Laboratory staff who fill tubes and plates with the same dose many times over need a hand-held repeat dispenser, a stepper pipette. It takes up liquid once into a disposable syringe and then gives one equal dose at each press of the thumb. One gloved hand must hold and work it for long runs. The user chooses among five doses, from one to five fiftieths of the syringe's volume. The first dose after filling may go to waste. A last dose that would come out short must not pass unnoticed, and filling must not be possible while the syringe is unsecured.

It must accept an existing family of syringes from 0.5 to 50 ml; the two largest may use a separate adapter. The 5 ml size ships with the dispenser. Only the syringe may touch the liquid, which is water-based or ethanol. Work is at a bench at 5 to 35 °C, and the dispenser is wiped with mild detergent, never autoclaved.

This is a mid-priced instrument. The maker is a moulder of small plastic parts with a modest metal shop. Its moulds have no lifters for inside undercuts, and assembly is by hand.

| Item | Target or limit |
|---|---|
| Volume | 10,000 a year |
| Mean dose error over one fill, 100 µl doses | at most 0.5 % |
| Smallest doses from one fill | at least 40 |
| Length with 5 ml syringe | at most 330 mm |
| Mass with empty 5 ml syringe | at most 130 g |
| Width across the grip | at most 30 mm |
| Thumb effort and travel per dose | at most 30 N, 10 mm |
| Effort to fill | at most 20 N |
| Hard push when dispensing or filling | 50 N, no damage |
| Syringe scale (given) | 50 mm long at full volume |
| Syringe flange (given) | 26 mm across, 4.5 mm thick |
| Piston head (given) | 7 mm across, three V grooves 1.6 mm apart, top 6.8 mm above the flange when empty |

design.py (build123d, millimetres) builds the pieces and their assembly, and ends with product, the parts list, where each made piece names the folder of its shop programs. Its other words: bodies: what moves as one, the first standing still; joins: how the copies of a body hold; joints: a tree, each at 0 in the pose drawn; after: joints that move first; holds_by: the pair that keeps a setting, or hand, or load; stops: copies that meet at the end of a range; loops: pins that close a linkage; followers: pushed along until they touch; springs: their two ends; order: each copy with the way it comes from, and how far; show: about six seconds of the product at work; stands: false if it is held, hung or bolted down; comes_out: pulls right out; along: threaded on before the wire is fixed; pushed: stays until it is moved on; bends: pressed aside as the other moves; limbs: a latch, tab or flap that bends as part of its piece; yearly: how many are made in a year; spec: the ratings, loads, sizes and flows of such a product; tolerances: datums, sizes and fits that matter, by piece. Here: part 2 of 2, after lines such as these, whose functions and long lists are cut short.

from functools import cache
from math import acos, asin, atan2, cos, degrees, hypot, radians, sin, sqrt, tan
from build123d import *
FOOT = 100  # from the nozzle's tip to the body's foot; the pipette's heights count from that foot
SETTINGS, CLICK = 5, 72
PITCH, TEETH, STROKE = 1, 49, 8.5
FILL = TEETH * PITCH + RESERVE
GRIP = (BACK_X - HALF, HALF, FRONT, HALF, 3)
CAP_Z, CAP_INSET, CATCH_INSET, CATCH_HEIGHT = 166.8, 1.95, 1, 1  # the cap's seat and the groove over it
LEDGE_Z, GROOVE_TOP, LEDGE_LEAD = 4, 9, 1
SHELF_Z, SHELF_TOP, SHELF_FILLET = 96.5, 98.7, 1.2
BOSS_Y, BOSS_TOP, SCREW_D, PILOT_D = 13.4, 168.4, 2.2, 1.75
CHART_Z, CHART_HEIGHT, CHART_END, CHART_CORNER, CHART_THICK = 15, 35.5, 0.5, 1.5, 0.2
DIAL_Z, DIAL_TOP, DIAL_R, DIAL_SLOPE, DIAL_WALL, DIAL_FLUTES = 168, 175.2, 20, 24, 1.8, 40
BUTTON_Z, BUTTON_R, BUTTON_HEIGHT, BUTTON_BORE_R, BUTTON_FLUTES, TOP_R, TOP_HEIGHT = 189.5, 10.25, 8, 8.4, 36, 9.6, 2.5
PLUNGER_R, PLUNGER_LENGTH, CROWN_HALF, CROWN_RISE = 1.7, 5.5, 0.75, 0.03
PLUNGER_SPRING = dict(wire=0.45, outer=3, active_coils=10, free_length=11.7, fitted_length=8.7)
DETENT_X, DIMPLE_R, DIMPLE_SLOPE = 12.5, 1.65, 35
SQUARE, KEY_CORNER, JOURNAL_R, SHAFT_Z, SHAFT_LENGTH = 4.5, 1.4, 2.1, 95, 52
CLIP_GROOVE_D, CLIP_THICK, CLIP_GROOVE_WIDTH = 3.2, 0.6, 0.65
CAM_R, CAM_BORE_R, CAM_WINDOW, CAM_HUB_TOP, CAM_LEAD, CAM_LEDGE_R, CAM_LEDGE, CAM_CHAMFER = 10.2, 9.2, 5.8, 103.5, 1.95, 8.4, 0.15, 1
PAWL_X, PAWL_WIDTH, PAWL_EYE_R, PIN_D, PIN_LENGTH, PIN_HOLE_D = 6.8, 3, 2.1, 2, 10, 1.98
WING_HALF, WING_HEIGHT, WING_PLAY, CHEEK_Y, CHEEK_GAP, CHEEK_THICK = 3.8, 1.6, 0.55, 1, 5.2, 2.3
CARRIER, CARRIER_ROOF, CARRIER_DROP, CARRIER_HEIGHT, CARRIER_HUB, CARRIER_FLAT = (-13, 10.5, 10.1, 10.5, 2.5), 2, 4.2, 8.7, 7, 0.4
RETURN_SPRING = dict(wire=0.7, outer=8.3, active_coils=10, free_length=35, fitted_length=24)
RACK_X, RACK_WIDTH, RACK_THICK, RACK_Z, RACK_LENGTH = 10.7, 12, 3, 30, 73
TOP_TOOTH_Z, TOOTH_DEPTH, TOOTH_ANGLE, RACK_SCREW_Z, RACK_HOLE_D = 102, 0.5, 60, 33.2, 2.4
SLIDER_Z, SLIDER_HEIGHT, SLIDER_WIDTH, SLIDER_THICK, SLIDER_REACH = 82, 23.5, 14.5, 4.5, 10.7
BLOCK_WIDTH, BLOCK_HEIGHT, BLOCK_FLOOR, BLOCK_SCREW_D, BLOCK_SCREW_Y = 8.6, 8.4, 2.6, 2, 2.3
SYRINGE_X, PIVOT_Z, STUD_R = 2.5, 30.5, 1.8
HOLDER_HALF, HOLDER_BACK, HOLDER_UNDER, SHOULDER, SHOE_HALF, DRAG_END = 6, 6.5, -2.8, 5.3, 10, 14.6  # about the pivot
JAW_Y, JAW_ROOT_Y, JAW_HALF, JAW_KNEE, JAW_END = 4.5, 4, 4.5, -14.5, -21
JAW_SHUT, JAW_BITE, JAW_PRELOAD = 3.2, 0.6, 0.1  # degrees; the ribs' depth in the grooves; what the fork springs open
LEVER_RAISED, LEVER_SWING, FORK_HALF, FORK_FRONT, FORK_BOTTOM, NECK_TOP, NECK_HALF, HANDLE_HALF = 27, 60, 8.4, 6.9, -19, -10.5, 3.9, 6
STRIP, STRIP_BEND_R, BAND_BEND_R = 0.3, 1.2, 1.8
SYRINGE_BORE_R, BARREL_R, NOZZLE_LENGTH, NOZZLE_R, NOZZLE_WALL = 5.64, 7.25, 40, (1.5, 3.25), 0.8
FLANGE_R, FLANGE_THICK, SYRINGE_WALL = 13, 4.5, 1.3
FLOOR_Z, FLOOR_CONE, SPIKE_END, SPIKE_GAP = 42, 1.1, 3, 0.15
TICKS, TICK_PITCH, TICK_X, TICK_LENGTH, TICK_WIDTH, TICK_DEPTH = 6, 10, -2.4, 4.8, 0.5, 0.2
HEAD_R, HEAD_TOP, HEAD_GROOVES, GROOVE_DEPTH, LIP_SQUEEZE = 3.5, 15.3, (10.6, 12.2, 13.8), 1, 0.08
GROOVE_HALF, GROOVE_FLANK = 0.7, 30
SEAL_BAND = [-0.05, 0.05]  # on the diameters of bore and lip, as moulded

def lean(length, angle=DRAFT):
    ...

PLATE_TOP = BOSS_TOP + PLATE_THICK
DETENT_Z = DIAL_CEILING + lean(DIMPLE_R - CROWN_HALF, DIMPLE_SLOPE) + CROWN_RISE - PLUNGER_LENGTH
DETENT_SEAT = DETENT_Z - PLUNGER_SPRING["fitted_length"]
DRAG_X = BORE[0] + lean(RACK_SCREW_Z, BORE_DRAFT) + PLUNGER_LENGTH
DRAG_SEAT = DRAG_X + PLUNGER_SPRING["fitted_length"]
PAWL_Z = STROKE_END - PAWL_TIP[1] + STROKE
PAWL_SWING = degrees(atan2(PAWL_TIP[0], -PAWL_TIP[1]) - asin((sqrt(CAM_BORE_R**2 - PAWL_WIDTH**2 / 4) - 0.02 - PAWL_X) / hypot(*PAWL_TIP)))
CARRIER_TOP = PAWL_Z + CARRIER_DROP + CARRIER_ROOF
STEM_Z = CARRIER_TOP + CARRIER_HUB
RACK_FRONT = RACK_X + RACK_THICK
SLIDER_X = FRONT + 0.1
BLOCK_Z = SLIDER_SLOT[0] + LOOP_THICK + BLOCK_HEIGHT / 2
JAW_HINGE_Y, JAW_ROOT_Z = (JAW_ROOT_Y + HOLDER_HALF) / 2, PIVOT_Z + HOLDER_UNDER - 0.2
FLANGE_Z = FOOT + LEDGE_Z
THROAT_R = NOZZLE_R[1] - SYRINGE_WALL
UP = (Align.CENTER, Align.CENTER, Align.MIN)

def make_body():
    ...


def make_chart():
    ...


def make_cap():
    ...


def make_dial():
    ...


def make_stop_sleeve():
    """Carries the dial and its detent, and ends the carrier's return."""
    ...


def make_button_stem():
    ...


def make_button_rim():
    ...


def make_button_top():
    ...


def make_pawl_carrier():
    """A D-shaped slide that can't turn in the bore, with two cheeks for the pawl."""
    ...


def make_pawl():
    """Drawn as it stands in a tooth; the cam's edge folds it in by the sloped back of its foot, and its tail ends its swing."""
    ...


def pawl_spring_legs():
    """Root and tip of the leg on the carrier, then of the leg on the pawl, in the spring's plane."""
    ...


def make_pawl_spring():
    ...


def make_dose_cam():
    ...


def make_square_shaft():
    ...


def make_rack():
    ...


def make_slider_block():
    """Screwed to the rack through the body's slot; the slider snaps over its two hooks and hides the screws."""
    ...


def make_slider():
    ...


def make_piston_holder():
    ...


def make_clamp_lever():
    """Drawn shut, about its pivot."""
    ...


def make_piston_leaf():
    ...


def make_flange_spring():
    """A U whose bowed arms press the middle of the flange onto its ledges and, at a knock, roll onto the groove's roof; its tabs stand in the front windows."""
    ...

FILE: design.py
def make_barrel():
    top, skirt = FLANGE_Z + FLANGE_THICK, FLANGE_R - SYRINGE_WALL
    with BuildPart() as barrel:
        with BuildSketch(Plane.XZ) as section:
            Polygon((NOZZLE_R[0] - NOZZLE_WALL, 0), (NOZZLE_R[0], 0), (NOZZLE_R[1], NOZZLE_LENGTH), (BARREL_R, NOZZLE_LENGTH), (BARREL_R, 98), (9.3, FLANGE_Z),
                    (9.4, top - SYRINGE_WALL), (skirt - 0.1, top - SYRINGE_WALL), (skirt, FLANGE_Z), (FLANGE_R, FLANGE_Z), (FLANGE_R, top - 0.6), (FLANGE_R - 1, top),
                    (7.9, top), (7.8, FLANGE_Z + 0.3), (SYRINGE_BORE_R, 98.3), (SYRINGE_BORE_R, FLOOR_Z), (THROAT_R, FLOOR_Z - FLOOR_CONE), align=None)
            for corner, radius in (((BARREL_R, NOZZLE_LENGTH), 0.9), ((NOZZLE_R[1], NOZZLE_LENGTH), 0.8), ((NOZZLE_R[0], 0), 0.4)):
                fillet(section.vertices().sort_by_distance(corner)[0], radius)
        revolve()
        with BuildSketch(Plane.XZ):  # a tick at each millilitre, on a spine
            with Locations((TICK_X, FLOOR_Z - TICK_WIDTH / 2)):
                Rectangle(TICK_WIDTH, (TICKS - 1) * TICK_PITCH, align=Align.MIN)
                with Locations([(0, k * TICK_PITCH) for k in range(TICKS)]):
                    Rectangle(TICK_LENGTH, TICK_WIDTH, align=Align.MIN)
        marks = extrude(amount=FLANGE_R, mode=Mode.PRIVATE)
        add(marks - Cylinder(BARREL_R - TICK_DEPTH, top, align=UP, mode=Mode.PRIVATE), mode=Mode.SUBTRACT)
    return barrel.part


def make_piston():
    """A spike and a cone that fill the nozzle and the barrel's floor, a thin lip, a cross-ribbed rod and a grooved head."""
    top, lip, guide = FOOT + HEAD_TOP - FLOOR_Z, SYRINGE_BORE_R + LIP_SQUEEZE, FLANGE_Z + 2.5 - FLOOR_Z
    root, tip = GROOVE_HALF - lean(GROOVE_DEPTH, GROOVE_FLANK), SPIKE_END - FLOOR_Z
    grooves = [(HEAD_R - deep, FOOT + z - FLOOR_Z + up) for z in HEAD_GROOVES
               for deep, up in ((0, -GROOVE_HALF), (GROOVE_DEPTH, -root), (GROOVE_DEPTH, root), (0, GROOVE_HALF))]
    with BuildPart() as piston:
        with BuildSketch(Plane.XZ):
            Polygon((0, tip), (0.65, tip + 0.5), (THROAT_R - SPIKE_GAP, -FLOOR_CONE), (4.6, -0.2), (4.7, 1.4), (5, 1.4), (lip - 0.4, 0.05), (lip - 0.1, 0.05),
                    (lip, 0.15), (lip, 0.35), (5.4, 1.4), (5.35, 2.3), (0, 2.4), align=None)
            Polygon((0, guide - 0.2), (5.5, guide), (5.5, guide + 1.2), (HEAD_R, guide + 1.4), *grooves, (HEAD_R, top - 0.5), (HEAD_R - 0.6, top),
                    (1.6, top), (1.5, guide + 1.6), (0, guide + 1.6), align=None)
        revolve()
        with BuildSketch(Plane.XY.offset(2)):
            with PolarLocations(0, 4):
                Polygon((0, -0.8), (5.35, -0.65), (5.35, 0.65), (0, 0.8), align=None)
        extrude(amount=guide - 1.5)
    return piston.part


def coil(sizes):
    with BuildPart() as spring:
        with BuildSketch():
            Circle(sizes["outer"] / 2)
            Circle(sizes["outer"] / 2 - sizes["wire"], mode=Mode.SUBTRACT)
        extrude(amount=sizes["fitted_length"])
    return spring.part


def make_return_spring():
    return coil(RETURN_SPRING)


def make_plunger_spring():
    return coil(PLUNGER_SPRING)


def make_plunger():
    """The dial's detent and the rack's brake: a cone for the dimples, a low crown to slide on, and a spigot in its spring."""
    edge, spigot = PLUNGER_LENGTH - CROWN_RISE, PLUNGER_SPRING["outer"] / 2 - PLUNGER_SPRING["wire"] - 0.03
    shoulder = edge - lean(PLUNGER_R - CROWN_HALF, DIMPLE_SLOPE)
    with BuildPart() as plunger:
        with BuildSketch(Plane.XZ):
            with BuildLine():
                Polyline((0, PLUNGER_LENGTH), (0, -2), (spigot - 0.15, -2), (spigot, 0), (PLUNGER_R + lean(shoulder), 0), (PLUNGER_R, shoulder), (CROWN_HALF, edge))
                TangentArc((0, PLUNGER_LENGTH), (CROWN_HALF, edge), tangent=(1, 0))
            make_face()
        revolve()
    return plunger.part


def make_pin():
    with BuildPart() as pin:  # its knurl is left off
        Cylinder(PIN_D / 2, PIN_LENGTH, align=UP)
        chamfer(pin.edges().filter_by(GeomType.CIRCLE), 0.2)
    return pin.part


def make_screw(d, length, head_d, head_height, tip_d, tip_length):
    with BuildPart() as screw:  # its cross recess is left off
        with BuildSketch(Plane.XZ):
            Polygon((0, -length), (tip_d / 2, -length), (d / 2, tip_length - length), (d / 2, 0), (head_d / 2, 0), (head_d / 2, head_height / 2),
                    (0.31 * head_d, head_height), (0, head_height), align=None)
        revolve()
    return screw.part


def make_clip():
    with BuildPart() as clip:
        with BuildSketch():
            Circle(3.5)
            Circle(CLIP_GROOVE_D / 2, mode=Mode.SUBTRACT)
            Rectangle(4, 2.7, align=(Align.MIN, Align.CENTER), mode=Mode.SUBTRACT)
        extrude(amount=CLIP_THICK)
    return clip.part


def at(x, z, y=0):
    return (x, y, FOOT + z)


PAWL_SPRING_PLACE = Location(at(PAWL_X, PAWL_Z, CHEEK_Y + CHEEK_GAP / 2 - 0.2), (90, 0, 0))

if __name__ == "__main__":
    plunger, plunger_spring = make_plunger(), make_plunger_spring()
    sleeve_screw, block_screw = make_screw(SCREW_D, 8, 4.2, 1.83, 0.4, 1.76), make_screw(BLOCK_SCREW_D, 5, 4, 1.6, 1.5, 0.24)
    assembly = Compound(children=[
        Location(at(0, 0)) * make_body(),  # Body-1
        Location(at(GRIP[0] - CHART_THICK, CHART_Z)) * make_chart(),  # Volume chart-1
        Location(at(0, CAP_Z)) * make_cap(),  # Cap-1
        Location(at(0, DIAL_Z)) * make_dial(),  # Dial-1
        Location(at(0, BOSS_TOP)) * make_stop_sleeve(),  # Stop sleeve-1
        *[Location(at(0, PLATE_TOP, y)) * sleeve_screw for y in (BOSS_Y, -BOSS_Y)],  # Sleeve screw
        Location(at(DETENT_X, DETENT_SEAT)) * plunger_spring,  # Plunger spring-1
        Location(at(DETENT_X, DETENT_Z)) * plunger,  # Plunger-1
        Location(at(0, STEM_Z)) * make_button_stem(),  # Button stem-1
        Location(at(0, BUTTON_Z)) * make_button_rim(),  # Button rim-1
        Location(at(0, BUTTON_Z + BUTTON_HEIGHT)) * make_button_top(),  # Button top-1
        Location(at(0, CARRIER_TOP)) * make_pawl_carrier(),  # Pawl carrier-1
        Location(at(PAWL_X, PAWL_Z), (0, PAWL_SWING, 0)) * make_pawl(),  # Pawl-1
        Location(at(PAWL_X, PAWL_Z, CHEEK_Y + PIN_LENGTH / 2), (90, 0, 0)) * make_pin(),  # Pawl pin-1
        PAWL_SPRING_PLACE * make_pawl_spring(),  # Pawl spring-1
        Location(at(0, CAM_HUB_TOP)) * make_return_spring(),  # Return spring-1
        Location(at(0, SHELF_TOP)) * make_dose_cam(),  # Dose cam-1
        Location(at(0, SHAFT_Z)) * make_square_shaft(),  # Square shaft-1
        Location(at(0, SHELF_TOP)) * make_clip(),  # Shaft clip-1
        Location(at(RACK_X, RACK_Z)) * make_rack(),  # Rack-1
        Location(at(SLIDER_X, SLIDER_Z)) * make_slider(),  # Slider-1
        Location(at(RACK_FRONT, BLOCK_Z)) * make_slider_block(),  # Slider block-1
        *[Location(at(RACK_FRONT + BLOCK_FLOOR, BLOCK_Z, y), (0, 90, 0)) * block_screw for y in (BLOCK_SCREW_Y, -BLOCK_SCREW_Y)],  # Block screw
        Location(at(SYRINGE_X, PIVOT_Z)) * make_piston_holder(),  # Piston holder-1
        Location(at(RACK_X - STRIP / 2, RACK_SCREW_Z)) * make_piston_leaf(),  # Piston leaf-1
        Location(at(RACK_FRONT, RACK_SCREW_Z), (0, 90, 0)) * make_screw(SCREW_D, 9.5, 4.2, 1.83, 0.4, 1.76),  # Rack screw-1
        Location(at(DRAG_SEAT, RACK_SCREW_Z), (0, -90, 0)) * plunger_spring,  # Plunger spring-2
        Location(at(DRAG_X, RACK_SCREW_Z), (0, -90, 0)) * plunger,  # Plunger-2
        Location(at(SYRINGE_X, PIVOT_Z), (0, -LEVER_RAISED, 0)) * make_clamp_lever(),  # Clamp lever-1
        Location(at(SYRINGE_X, GROOVE_TOP - STRIP / 2)) * make_flange_spring(),  # Flange spring-1
        Location((SYRINGE_X, 0, 0)) * make_barrel(),  # Barrel-1
        Location((SYRINGE_X, 0, FLOOR_Z)) * make_piston(),  # Piston-1
    ])

WHITE, NAVY, BLACK, NATURAL = "#eeedeb plastic", "#222840 plastic", "#161618 plastic", "#f4f3f0 plastic"
SHUT, OPEN = -LEVER_RAISED, LEVER_SWING - LEVER_RAISED
X, Y, Z = (1, 0, 0), (0, 1, 0), (0, 0, 1)
DOWN, BACK = (0, 0, -1), (-1, 0, 0)
LEVER_TIP, SLIDER_GRIP, BARREL_GRIP = at(43, 16.5), at(SLIDER_X + 8, SLIDER_Z + SLIDER_HEIGHT - 2), (SYRINGE_X + BARREL_R, 0, 85)
JAWS = [["Clamp lever-1", "Piston holder-1"]]
SEAT = [["Flange spring-1", "Barrel-1"], ["Piston leaf-1", "Piston-1"]]
DRAG = [["Piston-1", "Barrel-1"], ["Plunger-2", "Body-1"], "Plunger spring-2"]


def made(name, material, finish, **more):
    return {name: {"folder": name.lower().replace(" ", "_"), "material": material, "finish": finish, **more}}


def put(copies, way, travel):
    return {"put": copies.split(", "), "from": way, "travel": travel}


def dose(left):
    return [{"move": {"press": STROKE - SETTINGS * PITCH}, "seconds": 0.2}, {"move": {"press": STROKE, "fill": left}, "seconds": 0.3}, {"move": {"press": 0}, "seconds": 0.35}]


def act(name, joint, grip, place, by, curve):
    return {"act": name, "joint": joint, "from": curve[0][0], "to": curve[-1][0], "grip": grip, "at": place, "hold": "Body-1", "by": by, "curve": curve, "source": "worked"}


product = {
    "name": "Stepper repeater pipette with a 5 ml syringe",
    "yearly": 10000,
    "pieces": {
        **made("Body", "ABS", WHITE), **made("Cap", "ABS", WHITE), **made("Dial", "ABS", NAVY),
        **made("Volume chart", "PET", "#3c4552 plastic", flexible=True),
        **made("Button stem", "PA6", NAVY), **made("Button rim", "ABS", WHITE), **made("Button top", "ABS", NAVY),
        **made("Stop sleeve", "acetal (POM)", NATURAL), **made("Pawl carrier", "acetal (POM)", BLACK),
        **made("Dose cam", "acetal (POM)", BLACK), **made("Slider block", "acetal (POM)", BLACK), **made("Plunger", "acetal (POM)", NATURAL),
        **made("Pawl", "stainless steel 420", "stainless steel"), **made("Rack", "stainless steel 420", "stainless steel"),
        **made("Square shaft", "stainless steel 303", "stainless steel"),
        **made("Return spring", "stainless steel 304", "stainless steel"), **made("Plunger spring", "stainless steel 304", "stainless steel"),
        **made("Pawl spring", "stainless spring steel 301", "stainless steel", flexible=True),
        **made("Piston leaf", "stainless spring steel 301", "stainless steel", flexible=True),
        **made("Flange spring", "stainless spring steel 301", "stainless steel", flexible=True),
        **made("Slider", "ABS", BLACK), **made("Piston holder", "PA6", BLACK), **made("Clamp lever", "PA6", BLACK),
        **made("Barrel", "PP medical", NATURAL), **made("Piston", "HDPE", NATURAL),
        **{name: {"bought": size, "material": "stainless steel 304", "finish": "stainless steel"} for name, size in {
            "Sleeve screw": "TAPPING 2.2x8", "Rack screw": "TAPPING 2.2x9.5", "Block screw": "ISO7045 M2x5",
            "Shaft clip": "DIN6799 3.2", "Pawl pin": "pin 2 x 10, knurled at one end"}.items()},
    },
    "bodies": {
        "frame": ["Body-1"],
        # The dial turns the shaft through the stem's keys and socket, with some 5 degrees of play
        "selector": ["Dial-1", "Square shaft-1", "Shaft clip-1", "Dose cam-1"],
        "button": ["Button stem-1", "Button rim-1", "Button top-1"],
        "carrier": ["Pawl carrier-1", "Pawl pin-1", "Pawl spring-1"],
        "pawl": ["Pawl-1"],
        "rack": ["Piston holder-1", "Rack-1", "Slider-1", "Slider block-1", "Block screw-1", "Block screw-2", "Piston leaf-1", "Rack screw-1", "Plunger spring-2"],
        "lever": ["Clamp lever-1"],
        "detent plunger": ["Plunger-1"],
        "drag plunger": ["Plunger-2"],
        "barrel": ["Barrel-1"],
        "piston": ["Piston-1"],
    },
    "joins": [
        ["Cap-1", "Body-1", "snap"], ["Volume chart-1", "Body-1", "glue"], ["Flange spring-1", "Body-1", "snap"],
        ["Button rim-1", "Button stem-1", "snap"], ["Button top-1", "Button rim-1", "glue"], ["Pawl pin-1", "Pawl carrier-1", "press"],
        ["Shaft clip-1", "Square shaft-1", "snap"], ["Clamp lever-1", "Piston holder-1", "snap"],  # the lever springs over its studs, then turns on them
        ["Slider-1", "Slider block-1", "snap"],
    ],
    "joints": [
        {"name": "dial", "type": "hinge", "on": "frame", "moves": "selector", "at": at(0, DIAL_Z), "axis": Z, "holds_by": ["Plunger-1", "Dial-1"]},
        {"name": "detent", "type": "slide", "on": "frame", "moves": "detent plunger", "at": at(DETENT_X, DETENT_Z), "axis": Z, "range": [-0.9, 0]},
        {"name": "press", "type": "slide", "on": "selector", "moves": "button", "at": at(0, DIAL_Z), "axis": DOWN, "range": [0, STROKE],
         "after": {"lever": SHUT, "fill": FILL}, "holds_by": ["Return spring-1", "Pawl carrier-1"]},
        {"name": "carrier", "type": "slide", "on": "frame", "moves": "carrier", "at": at(0, CARRIER_TOP), "axis": DOWN, "range": [0, STROKE]},
        {"name": "pawl", "type": "hinge", "on": "carrier", "moves": "pawl", "at": at(PAWL_X, PAWL_Z), "axis": (0, -1, 0), "range": [0, PAWL_SWING + 8]},
        {"name": "fill", "type": "slide", "on": "frame", "moves": "rack", "at": at(RACK_X, SHELF_Z), "axis": Z, "range": [0, FILL],
         "after": {"lever": SHUT}, "holds_by": ["Plunger-2", "Body-1"]},
        {"name": "drag", "type": "slide", "on": "rack", "moves": "drag plunger", "at": at(DRAG_X, RACK_SCREW_Z), "axis": X, "range": [0, 0.6]},
        {"name": "lever", "type": "hinge", "on": "rack", "moves": "lever", "at": at(SYRINGE_X, PIVOT_Z), "axis": (0, -1, 0), "range": [SHUT, OPEN],
         "holds_by": ["Clamp lever-1", "far jaw"]},
        {"name": "syringe", "type": "slide", "on": "frame", "moves": "barrel", "at": at(SYRINGE_X, LEDGE_Z), "axis": X, "range": [0, 25], "comes_out": True,
         "after": {"lever": OPEN}, "holds_by": ["Flange spring-1", "Barrel-1"]},
        # The piston goes in and out with the barrel, whose bore its lip grips; the jaws carry it only once they are shut
        {"name": "piston", "type": "slide", "on": "rack", "moves": "piston", "at": at(SYRINGE_X, HEAD_GROOVES[1]), "axis": X, "range": [0, 25], "comes_out": True,
         "holds_by": ["Piston-1", "Barrel-1"]},
    ],
    # The jaws bend until they seat on the piston's head; the lever's fork springs open over their crests
    "limbs": [{"name": name, "of": "Piston holder-1", "box": [[-5, min(2.7 * s, 6.5 * s), JAW_END - 1], [5, max(2.7 * s, 6.5 * s), HOLDER_UNDER - 0.2]],
               "at": at(SYRINGE_X, JAW_ROOT_Z, JAW_HINGE_Y * s), "axis": (-s, 0, 0), "range": [0, JAW_SHUT + 0.1]} for name, s in (("far jaw", 1), ("near jaw", -1))],
    "stops": [
        {"joint": "carrier", "at": STROKE, "between": ["Pawl carrier-1", "Dose cam-1"]},  # this ends the button's stroke too
        {"joint": "press", "at": 0, "between": ["Button stem-1", "Dial-1"]},
        {"joint": "carrier", "at": 0, "between": ["Pawl carrier-1", "Stop sleeve-1"]},
        {"joint": "fill", "at": 0, "between": ["Slider-1", "Body-1"]},
        {"joint": "fill", "at": FILL, "between": ["Piston holder-1", "Body-1"]},
        {"joint": "lever", "at": SHUT, "between": ["Clamp lever-1", "far jaw"]},
        {"joint": "lever", "at": OPEN, "between": ["Clamp lever-1", "Rack screw-1"]},
        {"joint": "syringe", "at": 0, "between": ["Barrel-1", "Body-1"]},
    ],
    "loops": [{"type": "slot", "between": ["barrel", "piston"], "at": (SYRINGE_X, 0, FLOOR_Z + 2), "axis": Y, "along": Z}],
    "followers": [
        {"joint": "detent", "between": ["Plunger-1", "Dial-1"], "toward": 1},
        {"joint": "carrier", "between": ["Pawl carrier-1", "Button stem-1"], "toward": -1},
        {"joint": "pawl", "between": ["Pawl-1", "Dose cam-1", "Rack-1"], "toward": 1},
        {"joint": "fill", "between": ["Rack-1", "Pawl-1"], "pushed": True},
        {"joint": "drag", "between": ["Plunger-2", "Body-1"], "toward": -1},
        *[{"joint": jaw, "between": [jaw, "Clamp lever-1"], "toward": -1} for jaw in ("far jaw", "near jaw")],
    ],
    "bends": [["Flange spring-1", "Barrel-1"], ["Piston leaf-1", "Piston-1"]],
    "springs": [
        {"copy": "Return spring-1", "from": ["selector", at(0, CAM_HUB_TOP)], "to": ["carrier", at(0, CARRIER_TOP - CARRIER_ROOF)]},
        {"copy": "Plunger spring-1", "from": ["frame", at(DETENT_X, DETENT_SEAT)], "to": ["detent plunger", at(DETENT_X, DETENT_Z)]},
        {"copy": "Plunger spring-2", "from": ["rack", at(DRAG_SEAT, RACK_SCREW_Z)], "to": ["drag plunger", at(DRAG_X, RACK_SCREW_Z)]},
        {"copy": "Pawl spring-1", **{end: [body, tuple((PAWL_SPRING_PLACE * Pos(tip)).position)]
                                     for end, body, (_, tip) in zip(("from", "to"), ("carrier", "pawl"), pawl_spring_legs())}},
    ],
    "order": [
        {"put": ["Body-1"]},
        {"group": "shaft", "steps": [{"put": ["Square shaft-1"]}, put("Shaft clip-1", BACK, 10)]},
        put("@shaft", Z, 85), put("Dose cam-1", Z, 75), put("Return spring-1", Z, 70),
        {"group": "carrier", "steps": [{"put": ["Pawl carrier-1"]}, put("Pawl-1", DOWN, 20),
                                       {"put": ["Pawl spring-1"], "path": [(0, 0, -1), (-4, 0, 0), (0, 0, -25)]}, put("Pawl pin-1", Y, 20)]},
        put("@carrier", Z, 62), put("Stop sleeve-1", Z, 42), put("Sleeve screw-1, Sleeve screw-2", Z, 15),
        put("Button stem-1", Z, 46), put("Plunger spring-1", Z, 35), put("Plunger-1", Z, 26), put("Dial-1", Z, 40), put("Cap-1", Z, 30),
        put("Button rim-1", Z, 10), put("Button top-1", Z, 5),
        {"group": "holder", "steps": [{"put": ["Piston holder-1"]}, put("Piston leaf-1", X, 20), put("Rack-1", X, 10), put("Rack screw-1", X, 12),
                                      put("Clamp lever-1", (sin(radians(LEVER_RAISED)), 0, -cos(radians(LEVER_RAISED))), 30), put("Plunger spring-2", BACK, 14), put("Plunger-2", BACK, 6)]},
        put("@holder", DOWN, 112), put("Slider block-1", X, 12), put("Block screw-1, Block screw-2", X, 15), put("Slider-1", X, 15),
        put("Flange spring-1", X, 30), put("Volume chart-1", BACK, 20),
        {"group": "syringe", "steps": [{"put": ["Barrel-1"]}, put("Piston-1", Z, 100)]},
        {"put": ["@syringe"], "path": [(24, 0, 0), (0, 0, -20)]},
    ],
    "show": [{"move": {"lever": SHUT}, "seconds": 0.7}, {"move": {"fill": FILL}, "seconds": 1.3}, {"move": {"dial": -CLICK}, "seconds": 0.6},
             *[step for k in range(1, 5) for step in dose(FILL - k * SETTINGS * PITCH)]],
    "tolerances": {  # the lip is 0.06 to 0.26 tight; for a dose within 0.4% the bore's core is lapped to weighed samples, and each lot is released by weighing
        "Barrel": {"features": [{"at": (SYRINGE_BORE_R, 0, FLOOR_Z + 25), "size": SEAL_BAND}]},
        "Piston": {"features": [{"at": (SYRINGE_BORE_R + LIP_SQUEEZE, 0, 0.25), "size": SEAL_BAND}]},
    },
    "stands": False,
    "spec": {
        "size": [77, 49, 300], "grams": 115, "wetted": ["Barrel-1", "Piston-1"], "meets": ["water", "ethanol"], "range_c": [4, 40],
        "work": [{"drive": "press", "by": "finger", "out": "carrier", "travel": STROKE, "newtons": 10.5}],  # the pawl passes the last 1 to 5 mm on to the piston
        "loads": [{"on": "Button top-1", "newtons": 60, "way": DOWN}, {"on": "Slider-1", "newtons": 60, "way": DOWN}, {"joint": "fill", "newtons": 60},
                  {"joint": "lever", "newtons": 20}, {"joint": "dial", "newton_metres": 0.3}],
        "flows": [{"of": "water", "bar": 0.5, "in": (SYRINGE_X, 0, 1), "out": (SYRINGE_X + 3.3, 0, FLOOR_Z + 0.8), "open": {"lever": SHUT, "fill": 40}, "bore": 1.2}],
        "acts": [
            act("raise the clamp lever", "lever", "Clamp lever-1", LEVER_TIP, JAWS, [(SHUT, 0), (SHUT + 0.3, 9), (SHUT + 2, 3), (SHUT + 5, 0.8), (0, 0.1), (OPEN, 0.1)]),
            act("push the syringe in", "syringe", "Barrel-1", BARREL_GRIP, SEAT, [(25, 0), (15, 0.5), (11, 19), (8, 14), (1, 15), (0, 19)]),
            act("close the clamp lever", "lever", "Clamp lever-1", LEVER_TIP, JAWS, [(OPEN, 0.1), (0, 0.1), (SHUT + 12, 1), (SHUT + 3, 5), (SHUT + 1, -1), (SHUT, -1)]),
            act("volume dial", "dial", "Dial-1", at(DIAL_R - 1.5, DIAL_Z + 3.5), ["Plunger spring-1"],
                [(0, 80), (-4, 95), (-5, 22), (5 - CLICK, 22), (4 - CLICK, -40), (-CLICK, -32)]),
            act("fill", "fill", "Slider-1", SLIDER_GRIP, DRAG, [(0, 0), (0.3, 13), (2, 10.5), (FILL - 0.3, 11), (FILL, 15.5)]),
            act("dispense one dose", "press", "Button top-1", at(0, BUTTON_Z + BUTTON_HEIGHT + TOP_HEIGHT), ["Return spring-1", *DRAG, "back pressure"],
                [(0, 5.3), (STROKE - PITCH, 8.9), (STROKE - PITCH + 0.2, 19), (STROKE - 0.1, 19.5), (STROKE, 23.5)]),
            act("empty", "fill", "Slider-1", SLIDER_GRIP, DRAG, [(FILL, 0), (FILL - 0.3, 12), (FILL - 2, 10.2), (0.3, 10.2), (0, 15.5)]),
            act("pull the syringe out", "syringe", "Barrel-1", BARREL_GRIP, SEAT, [(0, 0), (0.5, 15), (8, 14), (14, 0.5), (25, 0)]),
        ],
    },
}
